Subject: Survey drone for ranger teams

Hello,

We equip ranger services in nature reserves. They walk long boundaries to look for cut fences, fires and snares, and want to see that ground from the air without a runway or a trained pilot. We need a hand-launched, fixed-wing survey drone that flies waypoints by itself. A ranger must be able to take over by radio near the launch point, and to see its position during the flight.

It should fly for 45 minutes at about 15 m/s and weigh no more than 2.2 kg at launch. One person throws it from shoulder height at about 8 m/s, holding it from below, with the hand well clear of the propeller. It lands on short grass. It must stand gusts and pull-outs of 4 g, sun, dust and 40 °C. Nobody will fly it in rain.

It carries the action camera our customers already own, in its waterproof case: 68 x 54 x 38 mm, about 180 g, with the usual two-lug joint for three 3 mm fingers and an M5 thumb screw. The mount should bear 300 g for later cameras. The view must be adjustable from 30° below the horizon to straight down. Our chargers serve four-cell, 14.8 V packs.

Span may be up to 2.2 m. Taken apart, no piece may be longer than 1.25 m, because it travels in a pick-up box. Rangers must be able to change a broken wing or tail with a screwdriver.

We expect to take 3,000 a year and can pay about €650 each, without the camera. We understand that you mould, form, machine, print and cut plastics, wood and light metals, assemble electronics, and have regular suppliers for castings, forgings, composites, springs and plating.

Please tell us what you would propose.

Kind regards

**Design reasoning**

**What the throw and the 45 minutes ask**

The throw sets the wing. At 2.2 kg and a lift coefficient of 1.2, a wing of 0.35 m² stalls at √(2 × 21.6 / (1.225 × 0.35 × 1.2)) = 9.2 m/s. That is already above the 8 m/s throw, so thrust must supply the rest. A 1.4 m wing of the same mean chord would stall at 11 m/s. The full 2.2 m allowed would gain only about 0.4 m/s, for more foam and a larger root moment. I settle on 2.0 m.

A 5,200 mAh, 14.8 V pack holds 77 Wh. Using 80% of it over 0.75 h leaves 82 W. If half of that becomes thrust power, the drag at 15 m/s may be 2.7 N, a glide ratio of 8. This calls for a slender wing and a clean body.

**Where the propeller goes**

A nose propeller would strike the grass at each landing and stand in the camera's view. A flying wing with its propeller at the trailing edge swings the disc past the thrower's hand. I put the motor on a tower behind the wing, with the tail on a slim boom below. The 203 mm propeller's lowest point is about 75 mm above the belly at the balance point, where the hand holds, and more than 10 mm above the boom.

The price is a high thrust line, about 108 mm over the centre of mass. That already counts a 4° tilt; a level line would pass about 16 mm higher.

**A body that cannot be glued**

A laid-up glass fuselage takes too much hand work for €650. A foam boom this slim would need its own spar. A blow-moulded HDPE shell, nominally 1 mm thick, gives pod and boom in one shot, and 3,000 a year pays for the mould. Openings are routed afterwards.

HDPE hardly takes glue, and a 1 mm wall holds no thread. So the equipment sits on birch plywood, glued up on the bench as three decks and screwed through the skin into 9 mm blocks and beams. Laser-cut plywood needs no tooling, which also serves the price. The tail's two posts pass through the boom and are screwed to an acetal skid, so their fit doesn't depend on the blown wall.

The canopy is vacuum-formed PETG, keyed into the hatch and strapped. Tower halves and wing cover are injection-moulded ASA, which stands sunlight.

**Wings that come apart**

Each panel is injected foam of 60 kg/m³, 200 mm deep at the root and 12% thick, with a 12 x 10 mm carbon spar 700 mm long. An 800 mm carbon joiner, 9.9 mm outside and 8 mm inside, slides into both spars. At 4 g and the full 2.2 kg each half lifts 43 N at 457 mm, or 19.7 N m. Over the joiner's 54.6 mm³ that is 360 MPa, which I expect pultruded carbon to bear more than twice over.

Four M4 bolts hold the wing. They press on glass-filled nylon sleeves, because foam would creep under the heads.

**Moving the surfaces**

Four 9 g servos of 0.15 N m do the work. An aileron is 410 mm long and 44 mm deep. At 25 m/s, with a hinge coefficient of 0.3, it needs about 0.09 N m. The horn pin lies 26.3 mm from the hinge and the servo arm is 13 mm long, so 0.30 N m is there at stall.

A stalled servo pushes 0.15 / 0.013 = 11.5 N. The tail rods are 1.2 mm steel wire over half a metre long; bare, they would buckle below 1 N. Carbon guide tubes support them. The free length at the servo is then about 100 mm, which bears 19 N.

The aileron servos lie in the wings. The tail servos stand in the main tray, reached through a bay under the wing.

**Power and balance**

A bought 1,200 rpm/V outrunner drives the 8 x 4 inch propeller directly. Flying at 15 m/s takes at least 15 / 0.102 = 147 rev/s, or 8,800 rpm, about half the unloaded speed. I estimate at most 14 N of static thrust. The motor sits on an aluminium bulkhead with air windows, and a turned collet clamps the propeller to its plain shaft.

The 435 g pack slides 164 mm along the belly, partly under the main tray. This shifts the balance by 435 × 164 / 2,000 = 36 mm, about 20% of the mean chord.

**Electronics and leads**

Motor, servos, speed controller, radios, satellite receiver and airspeed sensor are bought. The autopilot and power boards are our own. The servos have their own 5 V supply, and the receiver has a keyed socket on the autopilot, so a servo plug cannot join the two supplies there. Aileron leads follow a channel beside the spar and unplug under the root. The motor leads join at bullets in the tower.

**Putting it together**

The battery deck, rear deck and main frame enter the routed shell through the hatch in that order. The rod guides go in before the main frame. Tail servos, tower and tail follow, then the wing, its cover, the camera and the propeller. With the wing off, the autopilot's lid and board can be lifted out through the well above them.

**Check against the request**

- Span 2.2 m: met, 2.0 m.
- Longest piece 1.25 m: met, 1,095 mm with the tail on.
- Launch mass 2.2 kg: not shown; I estimate 2.0 kg, under a tenth below the limit, or 2.1 kg with a 300 g camera. There are about 5.5 L of foam; at 150 kg/m³ I estimate 2.5 kg in all, and 90 kg/m³ would still give 2.5 − 5.5 × 0.06 = 2.17 kg, too close to call. Wings and tail are therefore moulded at 60 kg/m³, which gives 2.5 − 5.5 × 0.09 = 2.0 kg. The first aircraft must still be weighed; being weaker, this is also the foam to put through the 4 g load test. Wings this light also move the pack towards the rear end of its travel, where the front strap misses it; the tray needs another further back, not in the model yet.
- 45 minutes at 15 m/s: to be tested. At 2.0 kg the glide ratio must be 7.3.
- Throw at 8 m/s: to be tested. At 2.0 kg the stall is 8.7 m/s. Full thrust would also pitch the nose down by up to 14 × 0.108 = 1.5 N m, and to hold that at 8 m/s the tail would need a lift coefficient of 1.5 / (39 × 0.054 × 0.56) = 1.3, more than it is likely to give. So the autopilot takes 0.5 s to reach half thrust, 7 N, which asks 0.64 of the tail. It gives the rest only above 11 m/s, where full thrust asks 0.67. With this and the motor's delay I estimate a sink of 0.9 m if the wing is held close to its greatest lift, and more if it is not.
- Hand clear of the propeller: to be tested. The disc passes about 75 mm above the line of the belly, but fingers that reach up the flanks come near it as the aircraft leaves the hand. The autopilot therefore keeps the motor stopped, under manual control too, until 0.2 s after the push of the throw has ended. At 8 m/s the aircraft has then flown 1.6 m, and the disc, 0.25 m behind the grip, is 1.35 m past the place where the hand let go. If the aircraft is braked sharply in that time, as by an arm that holds on, the motor stays off. Each arming sets this lock anew.
- Landing on grass: to be tested. The camera hangs about 85 mm below the belly and touches first. Its clamped joint can slip and let it swing back. Set straight down it has 2° left and lands on its lens, which needs a skid ahead of it.
- Camera joint and view: met; three 3 mm fingers on an M5 screw, tilting from above the horizon to 2° past straight down.
- 300 g on the mount: to be tested at 4 g, 12 N.
- 4 g: the joiner holds by calculation, if its maker confirms the strength I expect. The outer 300 mm of each wing is foam alone, so a load test must decide; if they fail, the spar must be longer.
- Sun, dust and 40 °C: to be tested. Battery and controller are cooled through open ports, so dust can enter; the inlet needs a filter, not drawn yet. The near-black PETG canopy softens near 80 °C and should be white.
- 14.8 V packs: met, four cells in series.
- Wing or tail changed with a screwdriver: met. The wing has four bolts; the tail has four screws and two snap clevises.
- Waypoints, manual control and position reports: equipment fitted, range to be tested. Ground modem and screen are still to be chosen, and the buyer must say whether 915 MHz is allowed.
- €650: not costed; it must be priced for 3,000 a year before release.

The motor's delay and the thrust limit are autopilot settings, and the foam's density is an order to our moulding shop; none of them has a shape in the model that follows. I hold back its release until the delay has been shown to work with the propeller off: nobody should throw it before then.

design.py (build123d, millimetres) builds the pieces and their assembly, and ends with product, the parts list, where each made piece names the folder of its shop programs. Its other words: bodies: what moves as one, the first standing still; joins: how the copies of a body hold; joints: a tree, each at 0 in the pose drawn; holds_by: the pair that keeps a setting, or hand, or load; loops: pins that close a linkage; order: each copy with the way it comes from, and how far; show: about six seconds of the product at work; stands: false if it is held, hung or bolted down; bends: pressed aside as the other moves; yearly: how many are made in a year; spec: the ratings, loads, sizes and flows of such a product; drives: what moves each axis; tools: tool points with their payload; balances: it walks, flies, swims or balances; harnesses: wires and cables with their ends, holds and runs, cut to length. Part 1 of 3:

FILE: design.py
"""Hand-launched survey drone: a 2 m pusher glider with a blown fuselage, foam wings and a belly camera.

x runs along the right wing, y forward from the wing's leading edge, z up.
"""
import math
from bisect import bisect
from functools import cache
from itertools import accumulate

from build123d import *


# Fuselage and canopy. Rows: y, half width, bottom, top, fullness (above, below), height of the widest line
HULL = [
    (-715, 4, 134, 172, (6, 3.6), 152),
    (-684, 4, 134, 172, (6, 3.6), 152),
    (-650, 11, 134, 178, (4, 3), 152),
    (-615, 15, 134, 180, (3.2, 2.3), 152),
    (-575, 17, 134, 179, (3, 2.2), 152),
    (-540, 18, 134, 171, (2.2, 2.2), 152),
    (-400, 20, 131, 171, (2.2, 2.2), 150),
    (-320, 22, 129, 170, (2.2, 2.2), 148),
    (-290, 24, 128, 171, (2.1, 2.3), 146),
    (-272, 25, 127, 177, (2.1, 2.3), 145),
    (-258, 27, 126, 200, (2.1, 2.4), 144),
    (-236, 30, 125, 209, (2.4, 2.5), 142),
    (-183, 38, 121, 214, (2.7, 2.7), 140),
    (-112, 48, 113, 224, (3, 2.7), 140),
    (-29, 56, 103, 236, (2.8, 2.6), 140),
    (40, 59, 92, 241, (2.7, 2.6), 140),
    (100, 60, 86, 246, (2.6, 2.6), 137),
    (150, 58, 85, 245, (2.5, 2.6), 133),
    (200, 52, 88, 232, (2.4, 2.5), 129),
    (235, 43, 94, 214, (2.4, 2.3), 128),
    (298, 32, 103, 191, (2.2, 2.1), 134),
]
NOSE_DOME = 32
SHELL = 1
DECK_Z, SILL_Z, TAIL_Z, STERN_Z = 200, 183, 173, 166
RAMP_Y, STERN_Y = (92, 109), (-680, -668)
TAIL_SEAT_Y, TAIL_END_Y = -500, -700
STERN_SLIT, SLIT_Y = 6.1, -682  # sawn through the stern for the tail post
RIDGE_Y, RIDGE_W, RIDGE_Z = (-416, -346), 20, (167, 173.5)
PIP_Y, PIP_W, PIP_Z = (-399, -387), 6, (171, 177.5)
HATCH = [(44, -14), (44, 165), (33, 205), (22, 244)]
HATCH_NOTCH = [(44, 42), (48.5, 49), (48.5, 71), (44, 78)]  # passes the main tray's screw blocks
WELL_Y, WELL_W, WELL_L, OPENING_R = -75, 48, 66, 6  # opening over the autopilot
BAY_Y, BAY_W, BAY_L = -154, 36, 42  # opening over the tail servos
STUB_Y, STUB_W, STUB_L, STUB_H = -218, 18, 50, 17  # the tower's root
STUB_WINDOW, STUB_HOLE = (12, 18), 10
SIDE_SCREWS = [(235, 128), (-29, 140), (-112, 140), (-183, 140)]
ROD_SLOTS, SLOT_W = {"elevator": (-580, -628), "rudder": (-602, -650)}, 3.2
PITOT_Z, PITOT_D, PITOT_Y = 174, 4, (234, 304)
STATIC_AT, PORT_D, PORT_L = (262, 150), 4, 7  # on both flanks, where the nose's pressure has fallen to that of still air
PORT_ARM_W, PORT_ARM_T, PORT_NOSE, PORT_BARB = 1.6, 0.5, 1, 0.35
INLET_Z, INLET_D, OUTLET_Y, OUTLET_D = 134, 18, (-100, -124), 16  # cooling air for battery and speed controller
GLUE_HOLE_Y, GLUE_HOLE_D = -251, 6  # a straight nozzle reaches the pushrod guides through it
CANOPY_WALL = 0.8
CANOPY_RAKE, SEAM, SILL_GAP = 45, 0.6, 0.25
STRAP_Y, STRAP_T = (97, 115), 1.5
TAPE_BANDS, TAPE_T = [((4, 31), 153), ((38, 66), 147)], 0.3  # y, and the height they reach on the flanks
BELLY_TAPE_W, BELLY_TAPE_Y, GUARD_Y = 66, (-20, 96), (116, 195)

# The spine runs over the wing: ahead of the seam it is the wing cover, behind it the motor tower
SPINE = [
    (-261, 14, 150, 296, (4, 4), 190),
    (-218, 19, 150, 296, (3.6, 3), 190),
    (-190, 22, 150, 286, (3, 3), 188),
    (-157, 24, 148, 266, (2.7, 2.7), 185),
    (-120, 26, 140, 251, (2.7, 2.7), 180),
    (-70, 32, 125, 243, (2.7, 2.7), 168),
    (-20, 46, 104, 240, (2.7, 2.6), 150),
    (40, 59, 92, 241, (2.7, 2.6), 140),
    (100, 60, 86, 246, (2.6, 2.6), 137),
]
SPINE_TAIL = 18
COVER_WALL = 1.6
FLANGE_Y, FLANGE_WINDOW = 94, (42, 33)  # the cover's front flange
TOWER_SEAM_Y = -190
NACELLE_END = (0, -288, 284)
NACELLE_R, NACELLE_END_R, NACELLE_L, NACELLE_NOSE = 23, 20, 92, 44
THRUST_TILT = 4
THROAT_Y, THROAT_HALF, THROAT = -243, 12, [(218, -259), (238, -264.5), (250, -273), (261, -283), (272, -286)]  # blend under the nacelle: z, rear edge
INTAKE_Y, INTAKE_Z = (-231, -206), (275, 286)  # the motor's air, in each cheek of the nacelle
SEAM_NOTCH_L, SEAM_NOTCH_Z = 5, (208, 217)
TOWER_SCREWS = [(-203, 209), (-233, 209), (-203, 256), (-238, 292)]
BOSS_D, BOSS_BORE, BOSS_FLOOR, BOSS_THREAD, BOSS_DRAW = 9.6, 6, 2, 12, 0.1

# Power train, measured along the thrust line from the end of the nacelle
MOTOR_AT, MOTOR_D, MOTOR_H, MOTOR_FOOT = -32, 28, 30, 3.5  # outrunner 2215
STATOR_D, STACK, SHAFT_D, SHAFT_OUT = 22, 15, 3.17, 14
MOTOR_HOLES = [(8, 45), (9.5, 135), (8, 225), (9.5, 315)]  # radius, angle: the standard 16 x 19 M3 cross
BEARING_D, BEARING_H = 7.94, 3.57  # R2-5
BULKHEAD_D, BULKHEAD_T, BULKHEAD_KEY = 41, 2, 2
AIR_SLOT_R, AIR_SLOT_W, AIR_SLOT_ARC = 15.5, 4.2, (15, 25)  # in each quarter of the bulkhead: first angle, sweep
COLLET_AT, COLLET_L, COLLET_D, CONE_L, STUD_D, THREAD_L = 1, 31, 7.6, 8, 5, 10
COLLET_BORE, COLLET_DEPTH, SLIT_W, SLIT_L = 3.2, 13, 0.5, 13  # a slip fit on the 3.17 shaft, slit beyond its end
DRIVER_AT, DRIVER_D, DRIVER_BORE = 3, 14, 5.1
HUB_AT, HUB_D, HUB_H = 14, 12, 10
SPINNER_D, SPINNER_L, SPINNER_TAP, SPINNER_DRILL, TOMMY_D, TOMMY_AT = 12, 19, 8.5, 11.5, 2.5, 14.2
PITCH, ROOT_ANGLE = 102, 26  # 8 x 4 inch
BLADE = [(4, 8, 4), (12, 10, 3.4), (22, 15, 2.8), (35, 19, 2.3), (50, 20, 2), (65, 18, 1.7), (80, 15, 1.5), (92, 11, 1.3), (98, 8, 1.2), (101.5, 4, 1.1)]  # radius, width, thickness

# Wing. Stations: x, leading edge, trailing edge, rise of the underside, thickness, height of the trailing edge
WING = [(0, 0, -200, 0, 24, 3.2), (455, -2, -196, 0, 23, 3.2), (872, -24, -170, 0, 18.5, 3.2)]
WING_TIP = [WING[-1], (900, -27, -168, 0.5, 17.5, 3.2), (928, -32, -166, 2, 16, 3.3), (952, -45, -164, 6, 14, 3.5), (972, -68, -161, 15, 12, 4), (988, -100, -158, 29, 10, 5.2), (1000, -136, -154, 45, 9, 6.4)]
# Flat-bottomed section: share of the chord, share of the thickness; from the trailing edge over the top and round the nose
AEROFOIL = [(0.8, 0.49), (0.6, 0.79), (0.45, 0.94), (0.3, 1), (0.18, 0.95), (0.09, 0.8), (0.03, 0.58), (0.005, 0.4), (0, 0.3), (0.007, 0.2), (0.035, 0.1), (0.1, 0.03), (0.2, 0)]
NOSE_HEIGHT = 0.3
AILERON_AT, AILERON_SWEEP, AILERON_SPAN, AILERON_T = (658, -139), 3.6, (-202, 208), 12.3  # the hinge line at the horn; the ends from there
END_GAP, HINGE_GAP, BEVEL = 3, 1, 15
HINGE_TAPE_W, HINGE_TAPE_T = 16, 0.15
SPAR_Y, SPAR_D, SPAR_BORE, SPAR_L = -56, 12, 10, 700
JOINER_D, JOINER_BORE, JOINER_L = 9.9, 8, 800
SPAR_COVER, SPAR_COVER_T = [(26, -42), (26, -104), (868, -86), (868, -54)], 4
CHANNEL_Y, CHANNEL_END, CHANNEL_DEPTH = (-73, -56), 690, 10
SERVO_BAY, FLAP_BAY = (651, 693), (214, 250)
FLAP_LINE_X, FLAP_LINE_Y = 60, -152
ROOT_RECESS = (45, 110), (-52, -39)
WING_SERVO_AHEAD, WING_SERVO_SUNK = 44, 0.5
STIFFENER_D, STIFFENER_L, STIFFENER_BACK = 3, 390, 9
BOLT_X, BOLT_Y = 11, (-33, -124)  # M4 wing bolts
ROOT_W, ROOT_Y, ROOT_T, SLEEVE_D, SLEEVE_H = 22, (-134, -25), 2, 8.4, 24

# Tail. Stations: x or z, leading edge
TAIL_T, TAIL_EDGE, TAIL_FLAT = 8, 3.2, 23
TAILPLANE = [(0, -584), (70, -585), (130, -589), (170, -597), (200, -613), (220, -637), (232, -663)]
TAIL_SPAR_Y = -634
ELEVATOR_Y, ELEVATOR_HALF, ELEVATOR_CHORD = -673, 238, (47, 34)
ELEVATOR_NOTCH = [(10, -17), (15, -50)]
FIN = [(170, -553), (186, -571), (205, -590), (270, -642), (335, -694), (354, -710), (364, -727)]
FIN_WINDOW = (-666, 192)
RUDDER_FOOT, RUDDER_RAKE = (-701, 132), 10
RUDDER_H, RUDDER_PEAK, RUDDER_CHORD, RUDDER_BEVEL, RUDDER_HEEL, HEEL_R = 236, 10, 49, 26, (2, 11), 30
SKID_Y, SKID_T, SKID_Z, SKID_HEEL = -603, 2.5, HULL[0][2], 11
POST_Y, POST_D, POST_HOLE, POST_PILOT = (-615, -650), 6.4, 7.2, 15
POST_END = SKID_Z + 0.2  # the tail screws pinch the tailplane by so much, then draw the posts hard on the skid
FIN_FOOT_Y, FIN_FOOT_W, FIN_FOOT_T, CHEEK_H = (-662, -604), 32, 2, 9
FIN_SPAR_D, FIN_SPAR_WALL, FIN_SPAR_Z, FIN_SPAR_LEGS, FIN_SPAR_RAKE, FIN_SPAR_R = 4, 0.5, POST_END + POST_PILOT + 2, (44, 138), 26, 20
RUDDER_HINGES, LEAF_W, LEAF_L, LEAF_T, KNUCKLE_D = (26, 85, 200), 10, 16, 1, 3
LEAF_HOLES = [(11.5, -2.4), (11.5, 2.4)]

# Servos and linkages
SERVO_L, SERVO_W, SERVO_UP, SERVO_DOWN, SERVO_AXIS = 22.8, 12.2, 6.8, 15.9, 6.1  # 9 g micro servo
SERVO_EARS, SERVO_EAR_T, SERVO_HOLES, SERVO_COLLAR, SPLINE_D = 32.3, 2.5, 27.8, 10.8, 4.8
SERVO_MID = SERVO_AXIS - SERVO_L / 2
ARM_R, ARM_TOP, ARM_T = 13, 15, 1.5
TAIL_SERVO_X, TAIL_SERVO_Y = 7, -156
WIRE_D, WIRE_R, Z_STEP, Z_TOE = 1.2, 2.1, 3, 6
GUIDE_D, GUIDE_BORE, GUIDE_Y, GUIDE_WINDOW, GUIDE_SHORT = 3, 2, -262, 12, 39  # carbon tubes keep the rods from buckling, to so far from the clevis pin
HORN_H, HORN_T, HORN_W, HORN_BACK, HORN_BASE, HORN_HOLE = 14, 1.6, 15, 15, 1.5, 1.8
HORN_EYES = [(0, -HORN_H), (-3.5, 3.5 - HORN_H)]
HORN_SCREWS, HORN_POST = [(-4, -HORN_BACK), (4, -HORN_BACK)], 4.6
ELEVATOR_HORN_X, RUDDER_HORN_Z = 20, 142
CLEVIS_L, CLEVIS_W, CLEVIS_H, CLEVIS_SLOT, CLEVIS_THROAT, PIN_D = 21, 5.2, 4, 2.4, 11, 1.6
ROD_SHORT, ROD_THREAD = 12, 12  # the wire ends so far from the clevis pin; its thread
ROD_M, ROD_PITCH = 1.4, 0.3  # rolled up from wire of its pitch diameter

# Plywood frame
PLY, BLOCK_T, BLOCK_L, BLOCK_W, BLOCK_PILOT, TAIL_POST_T = 3, 9, 28, 16, 13, 6
RAIL_L, RAIL_W, RAIL_T, RAIL_EDGE = 26, 8, 6, 2.3
TRAY_Z = SIDE_SCREWS[1][1] + BLOCK_T / 2
TRAY_TOP = TRAY_Z + PLY
PLATE_Z = DECK_Z - SHELL - PLY
FLOOR_Z = 108  # the battery tray lies in the belly, so that the pack slides under the main tray
FLOOR_TOP = FLOOR_Z + PLY
NOSE_FORMER_Y, NOSE_HALF, NOSE_TAB = 237, 28, 16  # its rear face
REAR_TRAY = [(18, GUIDE_Y - 6), (26, -180)]
MAIN_TRAY = [REAR_TRAY[-1], (26, -165), (35, -122), (35, -14), (27, 21)]
TIE_AT = (26.5, -50)  # slot for the cable tie round the phase leads
BATTERY_TRAY = [(21, -45), (28, -20), (42, 30), (42, 200), (27, NOSE_FORMER_Y)]
RUNNER_Y, RUNNER_TAB = (22, 90), (27, 43)
MAST_AT, MAST_H, MAST_W, MAST_TAB = (-37.5, 108), 98, (30, 12), 20
WING_PLATE = [(24, -184), (26, -142), (33, -124), (33, -18), (17, -8), (17, 38)]
FORMER_Y, FORMER_HALF, LEG_W, TAB_PLAY, GUIDE_TAB_X = (-22, -112), 27, 7, 0.2, 10

# Equipment
BATTERY, BATTERY_Y = (49, 145, 29), 105  # it slides from -10 to 154 to set the balance
PAD_W, PAD_Y, PAD_T, BATTERY_STRAPS, BATTERY_STRAP_W = 40, (-30, 210), 2, (60, 140), 20
BUMPER, BUMPER_T = (52, 28), 10
ESC, ESC_AT = (9, 46, 25), (36.5, 150)
RECEIVER, RECEIVER_AT = (21, 32, 9), (14, 0)
MODEM, MODEM_AT = (24, 36, 9), (-13, 0)
GPS, GPS_Y = (32, 32, 10), 21
AIRSPEED, AIRSPEED_AT = (10, 22, 16), (-35, 150)
MODEM_AERIAL, RECEIVER_AERIAL, AERIAL_T, AERIAL_FEED = (10, 79), (8, 35), 0.2, 1.8  # foil dipoles, both upright
PCB_T = 1.6
PILOT, PILOT_Y, PILOT_HOLES = (42, 60), -75, (35, 53)
CASE_WALL, CASE_PLAY, CASE_BELOW, CASE_ABOVE, DAMPER_T = 1.4, 0.6, 7, 3.2, 3
STATUS_LAMP, LAMP_WINDOW = (17, 3), 3
USB_AT, BOOT_AT = (17.6, 10.6), (-8.5, 11)  # upright micro USB socket and boot button
HEADER_X, HEADER_Y, HEADER_PITCH = -2, -24, 4  # the middle of five 3-pin servo headers at 2.54
PILOT_SOCKETS = {"J1": (8.7, 25.5, 0, 6), "J2": (-6.2, 25.5, 0, 10), "J3": (-16.5, 3, 90, 4), "J4": (-16.5, 14.5, 90, 4), "J10": (16.5, -19, 270, 3)}  # JST GH: x, y, turn, pins
PORTS = {
    "J1": ("+5V", "+5V", "AMPS", "VOLTS", "GND", "GND"),
    "J2": ("+5V_PORT", "GPS_TX", "GPS_RX", "SCL", "SDA", "SAFETY", "ARMED", "+3V3", "BUZZER", "GND"),  # Pixhawk GPS port: the lamp hangs from +3V3, the buzzer from pin 1, and the autopilot switches their low sides
    "J3": ("+5V_PORT", "TEL_TX", "TEL_RX", "GND"),
    "J4": ("+5V_PORT", "SCL", "SDA", "GND"),
    "J10": ("+5V", "RC", "GND"),  # the receiver's port takes no servo plug, which keeps the two 5 V supplies apart
}
HEADERS = {"left aileron": ("J5", "AIL_L"), "elevator": ("J6", "ELEV"), "throttle": ("J7", "THROTTLE"), "rudder": ("J8", "RUDDER"), "right aileron": ("J9", "AIL_R")}
POWER, POWER_Z, POWER_PITCH, SPACER_H = (56, 26), 155.5, (48, 18), 5  # upright on the nose former, over the battery's lane
WIRE_PADS, WIRE_HOLE = [(4, -8.5), (11.8, -8.5)], 2.4

# Camera
CAMERA_PIVOT, CAMERA_TILT = (0, 39, 68), 32
CAMERA_CASE, CAMERA_CENTRE = (68, 38, 54), (0, -5, -39)
FINGER_T, FINGER_PITCH, FINGER_R, FINGER_HOLE = 3, 6.2, 7.5, 5.3  # standard action-camera joint on an M5 screw
FOOT_W, FOOT_Y, FOOT_T, NUT_BOSS = 46, (27, 79), 2, 4.5
FOOT_SCREW_X, FOOT_SCREW_Y, FOOT_BOSS_D, FOOT_BOSS_H = 17, (50.5, 73.5), 7, 2  # into the keel runners; the bosses end so far below the keel

# Holes for tapping screws: clearance, pilot
ST22, ST29 = (2.4, 1.7), (3.2, 2.3)
# DIN 127 lock washers, pressed flat: outside diameter and thickness by thread size
LOCK = {2: (4.4, 0.5), 3: (6.2, 0.8), 4: (7.6, 0.9)}


def sin(angle):
    return math.sin(math.radians(angle))


def cos(angle):
    return math.cos(math.radians(angle))


def tan(angle):
    return math.tan(math.radians(angle))


def section(y, half, z0, z1, above, below, mid):
    """A frame of a sculpted body: two superellipse arcs that meet at the widest line."""
    edges = []
    for high, power in ((z1 - mid, above), (z0 - mid, below)):
        fine = [Vector(half * math.copysign(abs(cos(t / 2)) ** (2 / power), cos(t / 2)), y, mid + high * (sin(t / 2) ** (2 / power) if 0 < t < 360 else 0)) for t in range(361)]
        run = [0, *accumulate((b - a).length for a, b in zip(fine, fine[1:]))]
        spots = [(bisect(run, s := run[-1] * k / 12) - 1, s) for k in range(1, 12)]
        points = [fine[0], *(fine[i] + (fine[i + 1] - fine[i]) * ((s - run[i]) / (run[i + 1] - run[i])) for i, s in spots), fine[-1]]
        ways = [Vector(0, 0, way * math.copysign(run[-1] / 12, high)) for way in (1, -1)]
        edges.append(Edge.make_spline(points, ways, parameters=list(range(13)), scale=False))
    return Wire(edges)


def even(rows, pitch):
    """Rows at even steps, on curves that pass through the given ones and never overshoot them."""
    steps = [math.hypot(b[0] - a[0], max(abs(v - u) for u, v in zip(a[1:4], b[1:4]))) for a, b in zip(rows, rows[1:])]
    rates = [[(v - u) / h for u, v in zip(a, b)] for a, b, h in zip(rows, rows[1:], steps)]
    slopes = [rates[0], *([2 * p * q / (p + q) if p * q > 0 else 0 for p, q in zip(a, b)] for a, b in zip(rates, rates[1:])), rates[-1]]
    out, count = [], round(sum(steps) / pitch)
    for i in range(count):
        s, k = i * sum(steps) / (count - 1), 0
        while k < len(steps) - 1 and s > steps[k]:
            s, k = s - steps[k], k + 1
        t, h = s / steps[k], steps[k]
        ends = list(zip(rows[k], rows[k + 1], slopes[k], slopes[k + 1]))
        row = [(1 + 2 * t) * (1 - t) ** 2 * a + t * (1 - t) ** 2 * h * p + t * t * (3 - 2 * t) * b + t * t * (t - 1) * h * q for a, b, p, q in ends]
        rate = [6 * t * (t - 1) * (a - b) / h + (1 - t) * (1 - 3 * t) * p + t * (3 * t - 2) * q for a, b, p, q in ends]
        out.append((row, rate))
    return out


def sculpted(table, wall, pitch, nose=0, tail=0):
    """A smooth solid along y, lying wall inside the rows; nose closes the front with a dome, tail the back with an upright round."""
    rows = [(*r[:4], *r[4], r[5]) for r in table]
    shares = (1, 0.99, 0.97, 0.93, 0.87, 0.8, 0.7, 0.6, 0.5, 0.4, 0.3, 0.2, 0.12)
    if nose:
        y, half, z0, z1, above, below, mid = rows.pop()
        rows += [(y - nose * f ** 2.4, half * f, mid + (z0 - mid) * f, mid + (z1 - mid) * f, above, below, mid) for f in shares]
    if tail:
        y, half, *rest = rows.pop(0)
        rows = [(y + tail * f ** 2.6, half * f, *rest) for f in shares[::-1]] + rows
    frames = []
    for (y, half, z0, z1, *rest), (dy, dh, d0, d1, *_) in even(rows, pitch):
        shift = wall * dh / math.hypot(dy, dh)
        inward = [(wall * math.hypot(dy, d) - shift * d) / dy for d in (dh, -d0, d1)]
        frames.append([y + shift, half - inward[0], z0 + inward[1], z1 - inward[2], *rest])
    frames[0][0] -= 0 if tail else wall
    frames[-1][0] += 0 if nose else wall
    return Solid.make_loft([section(*frame) for frame in frames])


@cache
def hull(wall=0):
    return sculpted(HULL, wall, 15, nose=NOSE_DOME)


@cache
def spine(wall=0):
    return sculpted(SPINE, wall, 9, tail=SPINE_TAIL)


def across(outline, x=(-150, 150)):
    """A side outline (y, z) drawn out across the aircraft."""
    return Solid.extrude(Face(Wire.make_polygon([(x[0], y, z) for y, z in outline])), (x[1] - x[0], 0, 0))


def slab(x, y, z):
    """A block between two values on each axis."""
    return Solid.make_box(abs(x[1] - x[0]), abs(y[1] - y[0]), abs(z[1] - z[0]), Plane((min(x), min(y), min(z))))


def peg(a, b, d, draft=0):
    """A round body from a to b, d across at a, that widens by the draft."""
    way = Vector(b) - Vector(a)
    plane = Plane(a, z_dir=way)
    return Solid.make_cone(d / 2, d / 2 + way.length * tan(draft), way.length, plane) if draft else Solid.make_cylinder(d / 2, way.length, plane)


def pad(x, y, z, r=1.5, draft=1.5):
    """A block with round corners that narrows from z[0] to z[1]: a pocket, boss or window."""
    ends = []
    for level, inset in ((z[0], 0), (z[1], abs(z[1] - z[0]) * tan(draft))):
        face = Face.make_rect(x[1] - x[0] - 2 * inset, y[1] - y[0] - 2 * inset)
        ends.append(Pos(sum(x) / 2, sum(y) / 2, level) * face.fillet_2d(r - inset, face.vertices()).outer_wire())
    return Solid.make_loft(ends, ruled=True)


def about(middle, size):
    return middle - size / 2, middle + size / 2


def groove_section(x, y, face, height, d):
    """Across a round-topped channel along x for a rod whose centre lies height above the face."""
    z, flare = face + height, d / 2 + (height + 1) * tan(1.5)
    a, b = (x, y - d / 2, z), (x, y + d / 2, z)
    sides = Wire.make_polygon([b, (x, y + flare, face - 1), (x, y - flare, face - 1), a], close=False)
    return Face(Wire([Edge.make_three_point_arc(a, (x, y, z + d / 2), b), *sides.edges()]))


def groove(x, y, face, height, d):
    return Solid.extrude(groove_section(x[0], y, face, height, d), (x[1] - x[0], 0, 0))


def both_sides(half_outline):
    return [*half_outline, *((-x, y) for x, y in half_outline[::-1] if x)]


def above_deck(drop=0):
    """All that lies over the tail seat, the wing deck and the cockpit sill."""
    line = [(-730, STERN_Z), (STERN_Y[0], STERN_Z), (STERN_Y[1], TAIL_Z), (TAIL_SEAT_Y, TAIL_Z), (TAIL_SEAT_Y, DECK_Z), (RAMP_Y[0], DECK_Z), (RAMP_Y[1], SILL_Z), (320, SILL_Z)]
    return across([*((y, z - drop) for y, z in line), (320, 400), (-730, 400)])


def canopy_side(gap=0):
    """All that lies ahead of the raked seam between canopy and wing cover."""
    return across([(RAMP_Y[0] + gap + 60 * tan(CANOPY_RAKE), DECK_Z - 60), (320, DECK_Z - 60), (320, DECK_Z + 60), (RAMP_Y[0] + gap - 60 * tan(CANOPY_RAKE), DECK_Z + 60)])


THRUST = Plane(NACELLE_END, x_dir=(1, 0, 0), z_dir=(0, -cos(THRUST_TILT), sin(THRUST_TILT)))


@cache
def nacelle(wall=0):
    """The round head of the tower, about the thrust line."""
    r, shoulder = NACELLE_R - wall, NACELLE_NOSE - NACELLE_L
    with BuildPart() as head:
        with BuildSketch(Plane.XZ):
            with BuildLine():
                nose = Bezier((0, wall - NACELLE_L), (0.4 * r, wall - NACELLE_L), (r, shoulder - NACELLE_NOSE / 2), (r, shoulder))
                side = TangentArc(nose @ 1, (NACELLE_END_R - wall, wall), tangent=(0, 1))
                Polyline(side @ 1, (0, wall), nose @ 0)
            make_face()
        revolve(axis=Axis.Z)
    return THRUST.location * Rot(0, 0, -80) * head.part.solid()


@cache
def throat(wall=0):
    """The blend from the tower's rear edge into the nacelle."""
    with BuildPart() as blend:
        for z, y in THROAT:
            with BuildSketch(Plane((0, THROAT_Y, z + wall / 2), (0, 1, 0), (0, 0, 1))):
                Ellipse(THROAT_Y - y - wall, THROAT_HALF - wall)
        loft()
    return blend.part.solid()


def aerofoil(x, front, back, rise, thick, edge):
    blunt = edge - thick * WING[0][5] / WING[0][4]
    points = [Vector(x, front + (back - front) * u, DECK_Z + rise + thick * v + blunt * max(u - 0.3, 0) ** 2 * 2) for u, v in AEROFOIL]
    low, high = Vector(x, back, DECK_Z + rise), Vector(x, back, DECK_Z + rise + edge)
    shares = [(1, 0.13), *AEROFOIL]
    knots = [0, *accumulate(math.hypot(b[0] - a[0], 0.12 * (b[1] - a[1])) for a, b in zip(shares, shares[1:]))]
    skin = Edge.make_spline([high, *points], [(points[0] - high) / knots[1], Vector(0, back - front, 0)], parameters=knots, scale=False)
    return Wire([skin, Edge.make_line(points[-1], low), Edge.make_line(low, high)])


@cache
def wing_body():
    return Solid.make_loft([aerofoil(*s) for s in WING], ruled=True).fuse(Solid.make_loft([aerofoil(*s) for s in WING_TIP]))


def hit(body, start, way):
    """Where a line from start first meets a body, and the normal there."""
    return min(body.find_intersection_points(Axis(start, way)), key=lambda found: (found[0] - Vector(start)).length)


def wing_top(x, y):
    return hit(wing_body(), (x, y, 400), (0, 0, -1))[0]


def tail_section(plane, front, back):
    """A flat tail section with an elliptic nose; the plane's x points forward."""
    half, nose = TAIL_T / 2, min(22, 0.6 * (front - back))
    a, b = Vector(front - nose, half), Vector(front - nose, -half)
    curve = Edge.make_spline([a, (front - 0.3 * nose, 0.7 * half), (front, 0), (front - 0.3 * nose, -0.7 * half), b], [(1, 0, 0), (-1, 0, 0)])
    return plane * Wire([curve, *Wire.make_polygon([b, (back, -half), (back, half), a], close=False).edges()])


@cache
def tailplane_body():
    return Solid.make_loft([tail_section(Plane((x, 0, TAIL_Z + TAIL_T / 2), (0, 1, 0), (1, 0, 0)), y, ELEVATOR_Y - 4) for x, y in both_sides(TAILPLANE[::-1])])


def rudder_line(z):
    return RUDDER_FOOT[0] - (z - RUDDER_FOOT[1]) * tan(RUDDER_RAKE)


@cache
def fin_body():
    return Solid.make_loft([tail_section(Plane((0, 0, z), (0, 1, 0), (0, 0, 1)), y, rudder_line(z) - 4) for z, y in FIN])


def frame(origin, z_dir=(0, 0, 1), x_dir=None):
    return Plane(origin=origin, x_dir=x_dir, z_dir=z_dir).location


def point(place, *local):
    return (place * Pos(*local)).position


def way(place, *local):
    return point(place, *local) - place.position


def aileron_frame(side):
    """On the wing's underside below the hinge at the horn, x along the hinge."""
    return Pos(side * AILERON_AT[0], AILERON_AT[1], DECK_Z) * Rot(0, 0, side * AILERON_SWEEP)


ELEVATOR = Pos(0, ELEVATOR_Y, TAIL_Z)
RUDDER = Pos(0, *RUDDER_FOOT) * Rot(RUDDER_RAKE, 0, 0)
RUDDER_AXIS_X = (TAIL_T + KNUCKLE_D) / 2
HINGE_PLACES = [RUDDER * Pos(RUDDER_AXIS_X, 0, z) for z in RUDDER_HINGES]
HINGE_SCREWS = [frame(point(HINGE_PLACES[0], LEAF_T - KNUCKLE_D / 2, y, z), (1, 0, 0)) for y, z in LEAF_HOLES]
CAMERA = Pos(CAMERA_PIVOT) * Rot(-CAMERA_TILT, 0, 0)
MOTOR = THRUST.location * Pos(0, 0, MOTOR_AT)
MOTOR_SPOTS = [(r * cos(angle), r * sin(angle)) for r, angle in MOTOR_HOLES]
PILOT_PLACE = Pos(0, PILOT_Y, TRAY_TOP + DAMPER_T + CASE_WALL + CASE_BELOW)
PILOT_SPOTS = [(i * PILOT_HOLES[0] / 2, k * PILOT_HOLES[1] / 2) for i in (-1, 1) for k in (-1, 1)]
POWER_PLACE = frame((0, NOSE_FORMER_Y - SPACER_H, POWER_Z), (0, -1, 0), (1, 0, 0))
POWER_HOLES = [(i * POWER_PITCH[0] / 2, k * POWER_PITCH[1] / 2) for i in (-1, 1) for k in (-1, 1)]
BOLTS = [(side * BOLT_X, y) for y in BOLT_Y for side in (1, -1)]
BOLT_SEAT = DECK_Z + SLEEVE_H + BOSS_FLOOR
SPAR_Z = DECK_Z + SPAR_COVER_T + SPAR_D / 2


class Linkage:
    """Servo, arm, pushrod, clevis and horn of one control surface; the horn is turned to face the rod."""

    def __init__(self, servo, arm_way, horn_foot, into_surface):
        axis, up = way(servo, 0, 0, 1), Vector(into_surface)
        self.servo, self.arm = servo, frame(servo.position, axis, arm_way)
        self.eye = point(self.arm, ARM_R, 0, ARM_TOP - ARM_T / 2)
        self.corner = self.eye + axis * Z_STEP
        self.pin = Vector(horn_foot) - up * HORN_H
        run = self.pin - self.corner
        self.way, self.length = run.normalized(), run.length - ROD_SHORT
        self.droop = math.degrees(math.asin(-self.way.dot(axis)))
        self.rod = frame(self.eye, axis, self.way - axis * self.way.dot(axis))
        pin_way = up.cross(self.way).normalized()
        self.horn = frame(horn_foot, up, pin_way)
        self.clevis = frame(self.pin, self.way.cross(pin_way), pin_way)

    def at(self, y):
        return self.corner + self.way * ((y - self.corner.Y) / self.way.Y)


def aileron_linkage(side):
    place = aileron_frame(side)
    servo = frame((side * (ARM_TOP - ARM_T / 2 + Z_STEP), WING_SERVO_AHEAD, WING_SERVO_SUNK + SERVO_W / 2), (-side, 0, 0), (0, -1, 0))
    return Linkage(place * servo, (0, 0, -1), place.position, (0, 0, 1))


def tail_servo(side):
    return frame((side * TAIL_SERVO_X, TAIL_SERVO_Y, TRAY_TOP), x_dir=(0, -1, 0))


LINKS = {
    "right aileron": aileron_linkage(1),
    "left aileron": aileron_linkage(-1),
    "elevator": Linkage(tail_servo(-1), (-1, 0, 0), (ELEVATOR_HORN_X, ELEVATOR_Y, TAIL_Z), (0, 0, 1)),
    "rudder": Linkage(tail_servo(1), (1, 0, 0), (-TAIL_T / 2, rudder_line(RUDDER_HORN_Z), RUDDER_HORN_Z), (1, 0, 0)),
}
SERVO_SCREWS = [tail_servo(side) * Pos(SERVO_MID + k * SERVO_HOLES / 2, 0, SERVO_EAR_T) for side in (-1, 1) for k in (-1, 1)]


@cache
def side_screws():
    """Level frames on the pod's flanks, z outward: the right side from the nose back, then the left."""
    found = [hit(hull(), (100, y, z + 0.01), (-1, 0, 0)) for y, z in SIDE_SCREWS]
    return [frame((side * p.X, y, z), (side * n.X, n.Y, 0)) for side in (1, -1) for (p, n), (y, z) in zip(found, SIDE_SCREWS)]


def block_place(k):
    """Inside the skin at side screw k, on the underside of what it screws into, x outward."""
    place = side_screws()[k - 1]
    return frame(point(place, 0, 0, -SHELL - 0.25) - (0, 0, BLOCK_T / 2), x_dir=way(place, 0, 0, 1))


@cache
def static_ports():
    """Frames on the right and the left flank, z outward."""
    p, n = hit(hull(), (100, *STATIC_AT), (-1, 0, 0))
    return [frame((side * p.X, p.Y, p.Z), (side * n.X, n.Y, n.Z)) for side in (1, -1)]


@cache
def keel(y, x=0, wall=0):
    return hit(hull(wall), (x, y, 0), (0, 0, 1))[0].Z


def foot_screws():
    """Under the heads of the camera foot's screws."""
    return [Vector(side * FOOT_SCREW_X, y, round(keel(y) - FOOT_BOSS_H, 1)) for side in (1, -1) for y in FOOT_SCREW_Y]


# Fuselage, canopy, wing cover and tower


def blown(wall=0):
    """The blown body with its flat seats, the tower's root and the ridge on the boom."""
    stub = pad(about(0, STUB_W - 2 * wall), about(STUB_Y, STUB_L - 2 * wall), (DECK_Z - 5, DECK_Z + STUB_H - wall), 4.5 - wall, 1)
    flare = pad(about(0, STUB_W + 6 - 2 * wall), about(STUB_Y, STUB_L + 6 - 2 * wall), (DECK_Z - 2 - 0.4 * wall, DECK_Z + 2 - 0.4 * wall), 7.5 - wall, 45)
    inset = wall / cos(45)
    ridge = pad(about(0, RIDGE_W - 2 * inset), (RIDGE_Y[0] + inset, RIDGE_Y[1] - inset), (RIDGE_Z[0], RIDGE_Z[1] - wall), 9.5 - inset, 45)
    pip = pad(about(0, PIP_W - 2 * wall), (PIP_Y[0] + wall, PIP_Y[1] - wall), (PIP_Z[0], PIP_Z[1] - wall), 2.5 - wall, 5)
    return hull(wall).cut(above_deck(wall)).fuse(stub.fuse(flare), ridge.fuse(pip))


def deck_openings():
    with BuildSketch() as openings:
        Polygon(*both_sides([HATCH[0], *HATCH_NOTCH, *HATCH[1:]]), align=None)
        fillet(openings.vertices(), OPENING_R)
        with Locations((0, WELL_Y)):
            RectangleRounded(WELL_W, WELL_L, OPENING_R)
        with Locations((0, BAY_Y)):
            RectangleRounded(BAY_W, BAY_L, OPENING_R)
        with Locations((0, STUB_Y)):
            RectangleRounded(*STUB_WINDOW, 4)
    return openings.sketch


def rod_slot(name):
    """The slot, in y and z, by which a guide tube leaves the boom."""
    a, b = (LINKS[name].at(y) for y in ROD_SLOTS[name])
    with BuildSketch() as slot:
        SlotCenterPoint(((a.Y + b.Y) / 2, (a.Z + b.Z) / 2), (a.Y, a.Z), SLOT_W)
    return slot.sketch


def fuselage_holes():
    """Start, direction, diameter and depth of each drilled hole."""
    holes = [(point(place, 0, 0, 1), way(place, 0, 0, -1), ST22[0], 4.5) for place in side_screws() + HINGE_SCREWS]
    holes += [((STUB_W, y, z), (-1, 0, 0), STUB_HOLE, 2 * STUB_W) for y, z in TOWER_SCREWS[:2]]
    holes += [((x, y, DECK_Z + 1), (0, 0, -1), 4.5, 5) for x, y in BOLTS]
    holes += [((0, y, TAIL_Z + 1), (0, 0, -1), POST_HOLE, 6) for y in POST_Y]
    holes += [((0, GLUE_HOLE_Y, DECK_Z + 1), (0, 0, -1), GLUE_HOLE_D, 6)]
    holes += [((0, y, keel(y) - 2), (0, 0, 1), d, 10) for row, d in ((POST_Y, POST_D + 0.1), (OUTLET_Y, OUTLET_D)) for y in row]
    holes += [(seat, (0, 0, 1), ST29[0], 8) for seat in foot_screws()]
    holes += [(point(place, 0, 0, 1), way(place, 0, 0, -1), PORT_D, 5) for place in static_ports()]
    holes += [((0, HULL[-1][0] + 2, z), (0, -1, 0), d, depth) for z, d, depth in ((PITOT_Z, PITOT_D, 26), (INLET_Z, INLET_D, 14))]
    return [(Vector(start), Vector(along), d, depth) for start, along, d, depth in holes]


def make_fuselage():
    with BuildPart() as fuselage:
        add(blown())
        add(blown(SHELL), mode=Mode.SUBTRACT)
        add(slab((-20, 20), (TAIL_END_Y - 40, TAIL_END_Y), (100, 200)), mode=Mode.SUBTRACT)
        add(slab(about(0, STERN_SLIT), (TAIL_END_Y - 1, SLIT_Y), (100, 200)), mode=Mode.SUBTRACT)
        extrude(Pos(0, 0, SILL_Z - 3) * deck_openings(), 50, dir=(0, 0, 1), mode=Mode.SUBTRACT)
        for name, side in (("elevator", 1), ("rudder", -1)):
            extrude(Plane.YZ * rod_slot(name), 30, dir=(side, 0, 0), mode=Mode.SUBTRACT)
        add([peg(start, start + along * depth, d) for start, along, d, depth in fuselage_holes()], mode=Mode.SUBTRACT)
    return fuselage.part


def make_canopy():
    with BuildPart() as canopy:
        add(hull())
        add(above_deck(-SILL_GAP) & canopy_side(SEAM), mode=Mode.INTERSECT)
        add(hull(CANOPY_WALL), mode=Mode.SUBTRACT)
    return canopy.part


def canopy_outline(y):
    return round(hit(hull(CANOPY_WALL), (100, y, SILL_Z + PLY), (-1, 0, 0))[0].X - 0.1, 1), y


def make_canopy_frame():
    """Lies on the sill inside the canopy's rim."""
    edge = [canopy_outline(y) for y in (126, 155, 185, 205, 225, 240, 252)]
    with BuildPart() as rim:
        with BuildSketch():
            with BuildLine():
                for side in (1, -1):
                    for k in (0, 2, 4):
                        ThreePointArc(*[(side * x, y) for x, y in edge[k:k + 3]])
                for x, y in (edge[0], edge[-1]):
                    Line((x, y), (-x, y))
            make_face()
            add(canopy_window(), mode=Mode.SUBTRACT)
        extrude(amount=PLY)
    return rim.part


def canopy_window():
    with BuildSketch() as window:
        Polygon(*both_sides([(35, 136), (35, 164), (26, 204), (17, 236)]), align=None)
        fillet(window.vertices(), OPENING_R)
    return window.sketch


def make_canopy_key():
    """Drops into the hatch and keeps the canopy from sliding."""
    with BuildPart() as key:
        with BuildSketch() as plan:
            Polygon(*both_sides([(x - 0.4, max(y - 0.4, 128)) for x, y in HATCH]), align=None)
            fillet(plan.vertices(), OPENING_R)
            add(canopy_window(), mode=Mode.SUBTRACT)
        extrude(amount=PLY)
    return key.part


def wing_saddle(lift):
    """All that lies under the deck or under the wing's top skin, raised by lift."""
    _, front, back, _, thick, edge = WING[0]
    top = [(back, edge), *((back * u, thick * v) for u, v in AEROFOIL[:8])]
    top = [Vector(-90, y + 0.3, DECK_Z + z + lift + 0.15) for y, z in top]
    rest = [top[-1], (-90, front + 0.5, DECK_Z + NOSE_HEIGHT * thick + lift), (-90, front + 1, DECK_Z + SILL_GAP + lift), (-90, 200, DECK_Z + SILL_GAP + lift), (-90, 200, 0), (-90, -300, 0), (-90, -300, top[0].Z), top[0]]
    return Solid.extrude(Face(Wire([Edge.make_spline(top), *Wire.make_polygon(rest, close=False).edges()])), (180, 0, 0))


def cover_flange():
    """All that lies ahead of the front flange's inner face, but for its window."""
    with BuildPart() as flange:
        add(canopy_side(-COVER_WALL / cos(CANOPY_RAKE)))
        with BuildSketch():
            with Locations((0, FLANGE_Y)):
                Ellipse(*FLANGE_WINDOW)
        extrude(amount=300, mode=Mode.SUBTRACT)
    return flange.part


def make_wing_cover():
    with BuildPart() as room:
        add(spine(COVER_WALL))
        add(cover_flange(), mode=Mode.SUBTRACT)
        add([peg((x, y, BOLT_SEAT - BOSS_FLOOR), (x, y, 270), 11.6, 1) for x, y in BOLTS], mode=Mode.SUBTRACT)
    with BuildPart() as cover:
        add(spine())
        for beyond in (wing_saddle(0), canopy_side(), slab((-50, 50), (-300, TOWER_SEAM_Y + SEAM / 2), (100, 350)), room.part):
            add(beyond, mode=Mode.SUBTRACT)
        add([peg((x, y, BOLT_SEAT), (x, y, 270), 8.8, 1) for x, y in BOLTS], mode=Mode.SUBTRACT)
        add([peg((x, y, BOLT_SEAT - 3), (x, y, BOLT_SEAT + 1), 4.5) for x, y in BOLTS], mode=Mode.SUBTRACT)
    return cover.part


def tower_bore(side):
    """How far from the seam a boss is bored out: the right half takes the heads, the left the threads."""
    return BOSS_FLOOR if side > 0 else BOSS_THREAD


def bulkhead_seat():
    """Two ring ribs, and between them a key on each side that bottoms in the bulkhead's notch."""
    with BuildPart() as seat:
        for z, out in ((-BULKHEAD_T - 0.05, -1), (0.05, 1)):
            with BuildSketch(Plane.XZ):
                Polygon((0, z + out * 0.2), (25, z - out * 0.05), (25, z + out * 1.5), (0, z + out * 1.2), (-25, z + out * 1.5), (-25, z - out * 0.05), align=None)
            extrude(amount=25, both=True)
        Cylinder(BULKHEAD_D / 2 - 3, 20, mode=Mode.SUBTRACT)
        with Locations(*[(x * BULKHEAD_D / 2, 0, -BULKHEAD_T / 2) for x in (-1, 1)]):
            Box(6, BULKHEAD_KEY - 0.2, BULKHEAD_T + 1)
        Cylinder(NACELLE_R - 1, 20, mode=Mode.INTERSECT)
    return MOTOR * seat.part


def tower_half(side):
    """A rib bears on the flank of the tower's root. The top boss stops short of the seam, so its screw draws the keys tight on the bulkhead as the bosses close."""
    with BuildPart() as half:
        add([spine(), nacelle(), throat()])
        add(slab((0, side * 50), (-320, TOWER_SEAM_Y), (DECK_Z, 330)), mode=Mode.INTERSECT)
        for body in (spine, nacelle, throat):
            add(body(COVER_WALL), mode=Mode.SUBTRACT)
        for y, z, r in ((INTAKE_Y, INTAKE_Z, 5), (about(TOWER_SEAM_Y, 2 * SEAM_NOTCH_L), SEAM_NOTCH_Z, 3)):
            window = pad(about(0, y[1] - y[0]), about(0, z[1] - z[0]), (NACELLE_R + 1, 3), r, 1)
            add(frame((0, sum(y) / 2, sum(z) / 2), (side, 0, 0), (0, 1, 0)) * window, mode=Mode.SUBTRACT)
        add(bulkhead_seat() & slab((0, side * 50), (-320, 0), (NACELLE_END[2] - 16, 330)))
        for y, z in TOWER_SCREWS:
            skin, short = (nacelle, BOSS_DRAW) if z > NACELLE_END[2] else (spine, 0)
            add(peg((side * short, y, z), (side * 30, y, z), BOSS_D, 1) & skin(COVER_WALL / 2))
        rib = frame((0, STUB_Y, TOWER_SCREWS[0][1]), (side, 0, 0), (0, 0, 1)) * pad(about(0, 10), about(0, 1.3), (22, STUB_W / 2 - 0.15), 0.5, 0.6)
        add(rib & spine(COVER_WALL / 2))
        for y, z in TOWER_SCREWS:
            add(peg((side * tower_bore(side), y, z), (side * 30, y, z), BOSS_BORE, 1), mode=Mode.SUBTRACT)
            add(peg((side * tower_bore(side), y, z), (-side, y, z), ST29[side < 0], 0.5), mode=Mode.SUBTRACT)
    return half.part


def make_right_tower():
    return tower_half(1)


def make_left_tower():
    return tower_half(-1)


# Wing


def aileron_gap():
    """The wing's cut-out for an aileron, in the aileron's frame."""
    lean = lambda z: HINGE_GAP / 2 + (AILERON_T - z) * tan(BEVEL)
    return across([(lean(-2), -2), (lean(20), 20), (-70, 20), (-70, -2)], (AILERON_SPAN[0] - END_GAP, AILERON_SPAN[1] + END_GAP))


def flap_crease():
    """The flap's line on the top skin."""
    ends = [wing_top(x, FLAP_LINE_Y) for x in (FLAP_LINE_X, WING[1][0] - 8)]
    return Solid.make_loft([Wire.make_polygon([p + (lean * z, y, z) for y, z in ((-0.4, -1), (0.4, -1), (1.6, 1), (-1.6, 1))]) for p, lean in zip(ends, (-1, 1))], ruled=True)

@cache
def make_right_wing():
    place, under = aileron_frame(1), DECK_Z - 1
    floor, axis = WING_SERVO_SUNK + SERVO_W, WING_SERVO_AHEAD
    with BuildPart() as wing:
        add(wing_body())
        add(place * aileron_gap(), mode=Mode.SUBTRACT)
        with BuildSketch(Plane.XY.offset(DECK_Z + SPAR_COVER_T)):
            Polygon(*SPAR_COVER, align=None)
            offset(amount=0.1, kind=Kind.INTERSECTION)
        extrude(amount=-SPAR_COVER_T - 1, mode=Mode.SUBTRACT)
        pockets = [
            groove((-1, SPAR_L + 1), SPAR_Y, DECK_Z, SPAR_Z - DECK_Z, SPAR_D),
            pad((-5, CHANNEL_END), CHANNEL_Y, (under, DECK_Z + CHANNEL_DEPTH - 0.5)),
            pad((-5, ROOT_W + 0.2), (ROOT_Y[0] - 0.2, ROOT_Y[1] + 0.2), (under, DECK_Z + ROOT_T)),
            pad((-9, SPINE[2][1] + 1), (-220, TOWER_SEAM_Y + 0.5), (under, DECK_Z + 12), 1, 1),
            pad(FLAP_BAY, (-103, -70), (under, DECK_Z + floor)),
            pad(*ROOT_RECESS, (under, DECK_Z + SPAR_COVER_T + 1), 3),
            flap_crease(),
            place * pad((-1, 18.5), (axis - 12, axis + 25), (-1, floor)),
            place * pad((12, 33.8), (axis - 6.6, axis + 24), (-1, floor), 1),
            across([(FLAP_LINE_Y - 2, under), (FLAP_LINE_Y + 2, under), (FLAP_LINE_Y + 0.5, DECK_Z + 3), (FLAP_LINE_Y - 0.5, DECK_Z + 3)], (FLAP_LINE_X, WING[1][0] - 8)),
            *(peg((BOLT_X, y, under), (BOLT_X, y, DECK_Z + 30), SLEEVE_D + 0.1, -0.5) for y in BOLT_Y),
        ]
        for pocket in pockets:
            add(pocket, mode=Mode.SUBTRACT)
    return wing.part


def make_left_wing():
    return mirror(make_right_wing(), Plane.YZ)


def horn_holes(place):
    return [place * peg((x, y, -1), (x, y, 15), HORN_POST + 0.1) for x, y in HORN_SCREWS]


@cache
def make_right_aileron():
    lean = lambda z: -HINGE_GAP / 2 - (AILERON_T - z) * tan(BEVEL)
    with BuildPart() as aileron:
        add(across([(lean(-2), -2), (lean(20), 20), (-70, 20), (-70, -2)], AILERON_SPAN))
        add(aileron_frame(1).inverse() * wing_body(), mode=Mode.INTERSECT)
        add(groove(about(0, STIFFENER_L + 1), -STIFFENER_BACK, 0, STIFFENER_D / 2, STIFFENER_D), mode=Mode.SUBTRACT)
        add(pad(about(0, HORN_W + 1.5), about(-HORN_BACK, 9), (14, TAIL_T)), mode=Mode.SUBTRACT)
        add(horn_holes(Location()), mode=Mode.SUBTRACT)
    return aileron.part


def make_left_aileron():
    return mirror(make_right_aileron(), Plane.YZ)


def make_right_hinge_tape():
    place, strips = aileron_frame(1), []
    for k in range(4):
        x = AILERON_SPAN[0] + 2 + k * (AILERON_SPAN[1] - AILERON_SPAN[0] - 4) / 3
        low = [Vector(x, y, wing_top(*tuple(point(place, x, y, 0))[:2]).Z - DECK_Z) for y in (-HINGE_TAPE_W / 2, 0, HINGE_TAPE_W / 2)]
        high = [p + Vector(0, 0, HINGE_TAPE_T) for p in low]
        strips.append(Face(Wire([Edge.make_three_point_arc(*low), Edge.make_line(low[2], high[2]), Edge.make_three_point_arc(*high[::-1]), Edge.make_line(high[0], low[0])])))
    with BuildPart() as tape:
        loft(strips)
    return tape.part


def make_left_hinge_tape():
    return mirror(make_right_hinge_tape(), Plane.YZ)


@cache
def make_spar_cover():
    with BuildPart() as cover:
        with BuildSketch():
            Polygon(*SPAR_COVER, align=None)
            for x0, x1 in (SERVO_BAY, FLAP_BAY):
                with Locations((x0, CHANNEL_Y[0] + 2)):
                    Rectangle(x1 - x0, 50, align=(Align.MIN, Align.MAX), mode=Mode.SUBTRACT)
            (x0, x1), (y, _) = ROOT_RECESS
            with Locations((x0, y)):
                Rectangle(x1 - x0, 20, align=Align.MIN, mode=Mode.SUBTRACT)
        extrude(amount=SPAR_COVER_T)
    return cover.part


def make_root_fitting():
    """Takes the wing bolts' pressure past the foam; the servo lead drops through its window."""
    with BuildPart() as fitting:
        add(pad(about(0, ROOT_W), ROOT_Y, (0, ROOT_T), 2))
        add([peg((0, y, 0), (0, y, SLEEVE_H), SLEEVE_D, -0.5) for y in BOLT_Y])
        add([peg((0, y, SLEEVE_H), (0, y, 0), 4.4, 0.5) for y in BOLT_Y], mode=Mode.SUBTRACT)
        add(pad(about(0, 14), (CHANNEL_Y[0] - 1, SPAR_Y - 5), (ROOT_T + 1, -1), 3), mode=Mode.SUBTRACT)
    return fitting.part


# Tail


@cache
def make_tailplane():
    lean = lambda z: ELEVATOR_Y + HINGE_GAP / 2 + (TAIL_T - z) * tan(BEVEL)
    with BuildPart() as tailplane:
        add(tailplane_body())
        add(across([(lean(-2), TAIL_Z - 2), (lean(12), TAIL_Z + 12), (-720, TAIL_Z + 12), (-720, TAIL_Z - 2)], (-250, 250)), mode=Mode.SUBTRACT)
        add(groove(about(0, STIFFENER_L + 1), TAIL_SPAR_Y, TAIL_Z, STIFFENER_D / 2, STIFFENER_D), mode=Mode.SUBTRACT)
        add([peg((0, y, TAIL_Z - 1), (0, y, TAIL_Z + 12), POST_HOLE + 0.1) for y in POST_Y], mode=Mode.SUBTRACT)
    return tailplane.part


def control_section(chord, bevel):
    """(y, z) round an elevator or rudder whose hinge lies at y = 0 on the face z = TAIL_T."""
    low, high = about(TAIL_T / 2, TAIL_EDGE)
    return [(-HINGE_GAP / 2, TAIL_T), (-TAIL_FLAT, TAIL_T), (-chord, high), (-chord, low), (-TAIL_FLAT, 0), (-HINGE_GAP / 2 - TAIL_T * tan(bevel), 0)]


@cache
def make_elevator():
    stations = [(-ELEVATOR_HALF, ELEVATOR_CHORD[1]), (0, ELEVATOR_CHORD[0]), (ELEVATOR_HALF, ELEVATOR_CHORD[1])]
    with BuildPart() as elevator:
        loft([Face(Wire.make_polygon([(x, y, z) for y, z in control_section(chord, BEVEL)])) for x, chord in stations], ruled=True)
        with BuildSketch(Plane.XY.offset(-1)):
            Polygon(*both_sides([*ELEVATOR_NOTCH, (ELEVATOR_HALF + 2, ELEVATOR_NOTCH[1][1]), (TAILPLANE[-1][0], 1)]), align=None)
        extrude(amount=TAIL_T + 2, mode=Mode.INTERSECT)
        add(groove(about(0, STIFFENER_L + 1), -STIFFENER_BACK, 0, STIFFENER_D / 2, STIFFENER_D), mode=Mode.SUBTRACT)
        add(horn_holes(ELEVATOR.inverse() * LINKS["elevator"].horn), mode=Mode.SUBTRACT)
    return elevator.part


def fin_spar_line(more=0):
    """Up out of the fin foot's rear post, then raked back toward the top rudder hinge."""
    foot = Vector(0, POST_Y[1], FIN_SPAR_Z)
    knee = foot + (0, 0, FIN_SPAR_LEGS[0])
    with BuildLine(mode=Mode.PRIVATE) as line:
        FilletPolyline(foot, knee, knee + Vector(0, -sin(FIN_SPAR_RAKE), cos(FIN_SPAR_RAKE)) * (FIN_SPAR_LEGS[1] + more), radius=FIN_SPAR_R)
    return line.wire()


def fin_channel(d, more):
    """The spar's channel, open to the right."""
    mouth = frame((TAIL_T / 2, POST_Y[1], FIN_SPAR_Z), (-1, 0, 0), (0, 0, 1))
    return Solid.sweep(mouth * groove_section(0, 0, 0, TAIL_T / 2, d), fin_spar_line(more))


def make_fin_spar():
    with BuildPart() as spar:
        with BuildSketch(Plane((0, POST_Y[1], FIN_SPAR_Z))):
            Circle(FIN_SPAR_D / 2)
            Circle(FIN_SPAR_D / 2 - FIN_SPAR_WALL, mode=Mode.SUBTRACT)
        sweep(path=fin_spar_line())
    return spar.part


@cache
def make_fin():
    top, nose = TAIL_Z + TAIL_T, TAILPLANE[0][1]
    seat = [(-540, 160), (-540, TAIL_Z), (nose + 1, TAIL_Z), (nose, top - 2.5), (nose - 8, top), (FIN_FOOT_Y[1] + 1, top), (FIN_FOOT_Y[1] + 0.5, top + FIN_FOOT_T), (FIN_WINDOW[0], top + FIN_FOOT_T), (FIN_WINDOW[0] - 12, FIN_WINDOW[1])]
    with BuildPart() as fin:
        add(fin_body())
        add(across([*seat, *((rudder_line(z) + HINGE_GAP / 2, z) for z in (FIN_WINDOW[1], 380)), (-800, 380), (-800, 160)]), mode=Mode.SUBTRACT)
        add(slab((-10, 10), (FIN[0][1] - 7, -540), (160, 190)), mode=Mode.SUBTRACT)
        add(fin_channel(FIN_SPAR_D + 0.05, 1), mode=Mode.SUBTRACT)
    return fin.part


@cache
def make_rudder():
    with BuildPart() as rudder:
        with BuildSketch(Plane.XY.offset(-1)):
            Polygon(*[(z - TAIL_T / 2, y) for y, z in control_section(RUDDER_CHORD + 1, RUDDER_BEVEL)][::-1], align=None)
        extrude(amount=RUDDER_H + 20)
        with BuildSketch(Plane.YZ) as side:
            Polygon((0, RUDDER_HEEL[0]), (0, RUDDER_H), (-RUDDER_CHORD, RUDDER_H + RUDDER_PEAK), (-RUDDER_CHORD, RUDDER_HEEL[1]), align=None)
            fillet(side.vertices().group_by(Axis.X)[0].sort_by(Axis.Y)[-1], 4)
            fillet(side.vertices().group_by(Axis.X)[0].sort_by(Axis.Y)[0], HEEL_R)
        extrude(amount=TAIL_T, both=True, mode=Mode.INTERSECT)
        add(horn_holes(RUDDER.inverse() * LINKS["rudder"].horn), mode=Mode.SUBTRACT)
    return rudder.part


def make_fin_foot():
    """Its flange is glued on the tailplane and two cheeks take the fin. Two posts pass through tailplane and boom to the skid; the rear one holds the fin's spar."""
    end, socket = (z - TAIL_Z - TAIL_T for z in (POST_END, FIN_SPAR_Z))
    middle, length = sum(FIN_FOOT_Y) / 2, FIN_FOOT_Y[1] - FIN_FOOT_Y[0]
    with BuildPart() as foot:
        add(pad(about(0, FIN_FOOT_W), about(0, length), (0, FIN_FOOT_T), 8, 1))
        add(pad(about(0, TAIL_T + 3.6), about(0, length - 1), (0, FIN_FOOT_T + CHEEK_H), 1, 1))
        add(pad(about(0, TAIL_T + 0.45), about(0, length + 10), (FIN_FOOT_T + CHEEK_H + 1, FIN_FOOT_T), 1, 1), mode=Mode.SUBTRACT)
        for y in POST_Y:
            add(peg((0, y - middle, end), (0, y - middle, 0), POST_D, 0.5))
        chamfer(foot.edges().group_by(Axis.Z)[0], 0.3)
        for y in POST_Y:
            add(peg((0, y - middle, socket), (0, y - middle, FIN_FOOT_T + 1), FIN_SPAR_D + 0.05, 0.5), mode=Mode.SUBTRACT)
            add(peg((0, y - middle, end + POST_PILOT), (0, y - middle, end), ST29[1], 0.5), mode=Mode.SUBTRACT)
    return foot.part


# Linkages


def make_horn():
    """Drawn along x from its middle plane; the eye stands on the hinge line."""
    (back, front), draft = about(-HORN_BACK, HORN_W), 0.08
    with BuildPart() as horn:
        with BuildSketch(Plane.XZ):
            Polygon(*both_sides([(0, 0), (HORN_W / 2 + 1, -draft), (HORN_W / 2 + 1, draft - HORN_BASE), (0, -HORN_BASE)]), align=None)
        extrude(amount=2 * HORN_BACK)
        with BuildSketch() as plan:
            Polygon(*both_sides([(0, front), (HORN_W / 2, front - 0.2), (HORN_W / 2, back + 0.2), (0, back)]), align=None)
            fillet([v for v in plan.vertices() if abs(v.X) > 1], 3)
        extrude(amount=HORN_BASE + 1, both=True, mode=Mode.INTERSECT)
        with BuildSketch(Plane.YZ) as blade:
            Polygon((front - 0.5, -1), (back + 0.5, -1), (-1, -HORN_H - 4), (5, -HORN_H - 1), align=None)
            fillet(blade.vertices().sort_by(Axis.Y)[:2], 2)
        extrude(amount=HORN_T / 2, both=True)
        add([peg((-2, y, z), (2, y, z), HORN_HOLE) for y, z in HORN_EYES], mode=Mode.SUBTRACT)
        with Locations(*HORN_SCREWS):
            Hole(ST22[0] / 2)
    return horn.part


def make_backplate():
    """Its posts pass through the foam to the horn, so that the screws clamp nylon on nylon."""
    with BuildPart() as plate:
        add(pad(about(0, HORN_W), about(-HORN_BACK, 8), (0, HORN_BASE), 2))
        add([peg((x, y, 0), (x, y, -TAIL_T), HORN_POST, -0.5) for x, y in HORN_SCREWS])
        add([peg((x, y, -TAIL_T), (x, y, HORN_BASE), ST22[1], 0.5) for x, y in HORN_SCREWS], mode=Mode.SUBTRACT)
    return plate.part


def pushrod(link):
    """Wire with a Z-bend through the servo arm at the origin, and a thread for the clevis."""
    with BuildPart() as rod:
        with BuildLine() as path:
            FilletPolyline((-Z_TOE, 0, -Z_STEP), (0, 0, -Z_STEP), (0, 0, Z_STEP), (link.length * cos(link.droop), 0, Z_STEP - link.length * sin(link.droop)), radius=WIRE_R)
        with BuildSketch(Plane((-Z_TOE, 0, -Z_STEP), z_dir=(1, 0, 0))):
            Circle(WIRE_D / 2)
        sweep(path=path.wire())
    return rod.part


def make_aileron_rod():
    return pushrod(LINKS["right aileron"])


def make_elevator_rod():
    return pushrod(LINKS["elevator"])


def make_rudder_rod():
    return pushrod(LINKS["rudder"])


# Propeller and its adapter


def blade_slope(radius):
    return min(PITCH / (2 * math.pi * radius), tan(ROOT_ANGLE))


def blade_section(radius, width, thick):
    """The leading edge lies toward +y, the cambered side toward -z."""
    shape = [(-0.5, -0.45), (-0.2, -0.2 - 0.35 * thick), (0.15, -0.6 * thick), (0.42, -0.42 * thick), (0.5, 0), (0.42, 0.35 * thick), (0.15, 0.4 * thick), (-0.2, 0.25 + 0.2 * thick), (-0.5, 0.45)]
    points = [Vector(radius, u * width, HUB_H / 2 + z - u * width * blade_slope(radius)) for u, z in shape]
    return Face(Wire([Edge.make_spline(points, parameters=list(range(len(points)))), Edge.make_line(points[-1], points[0])]))
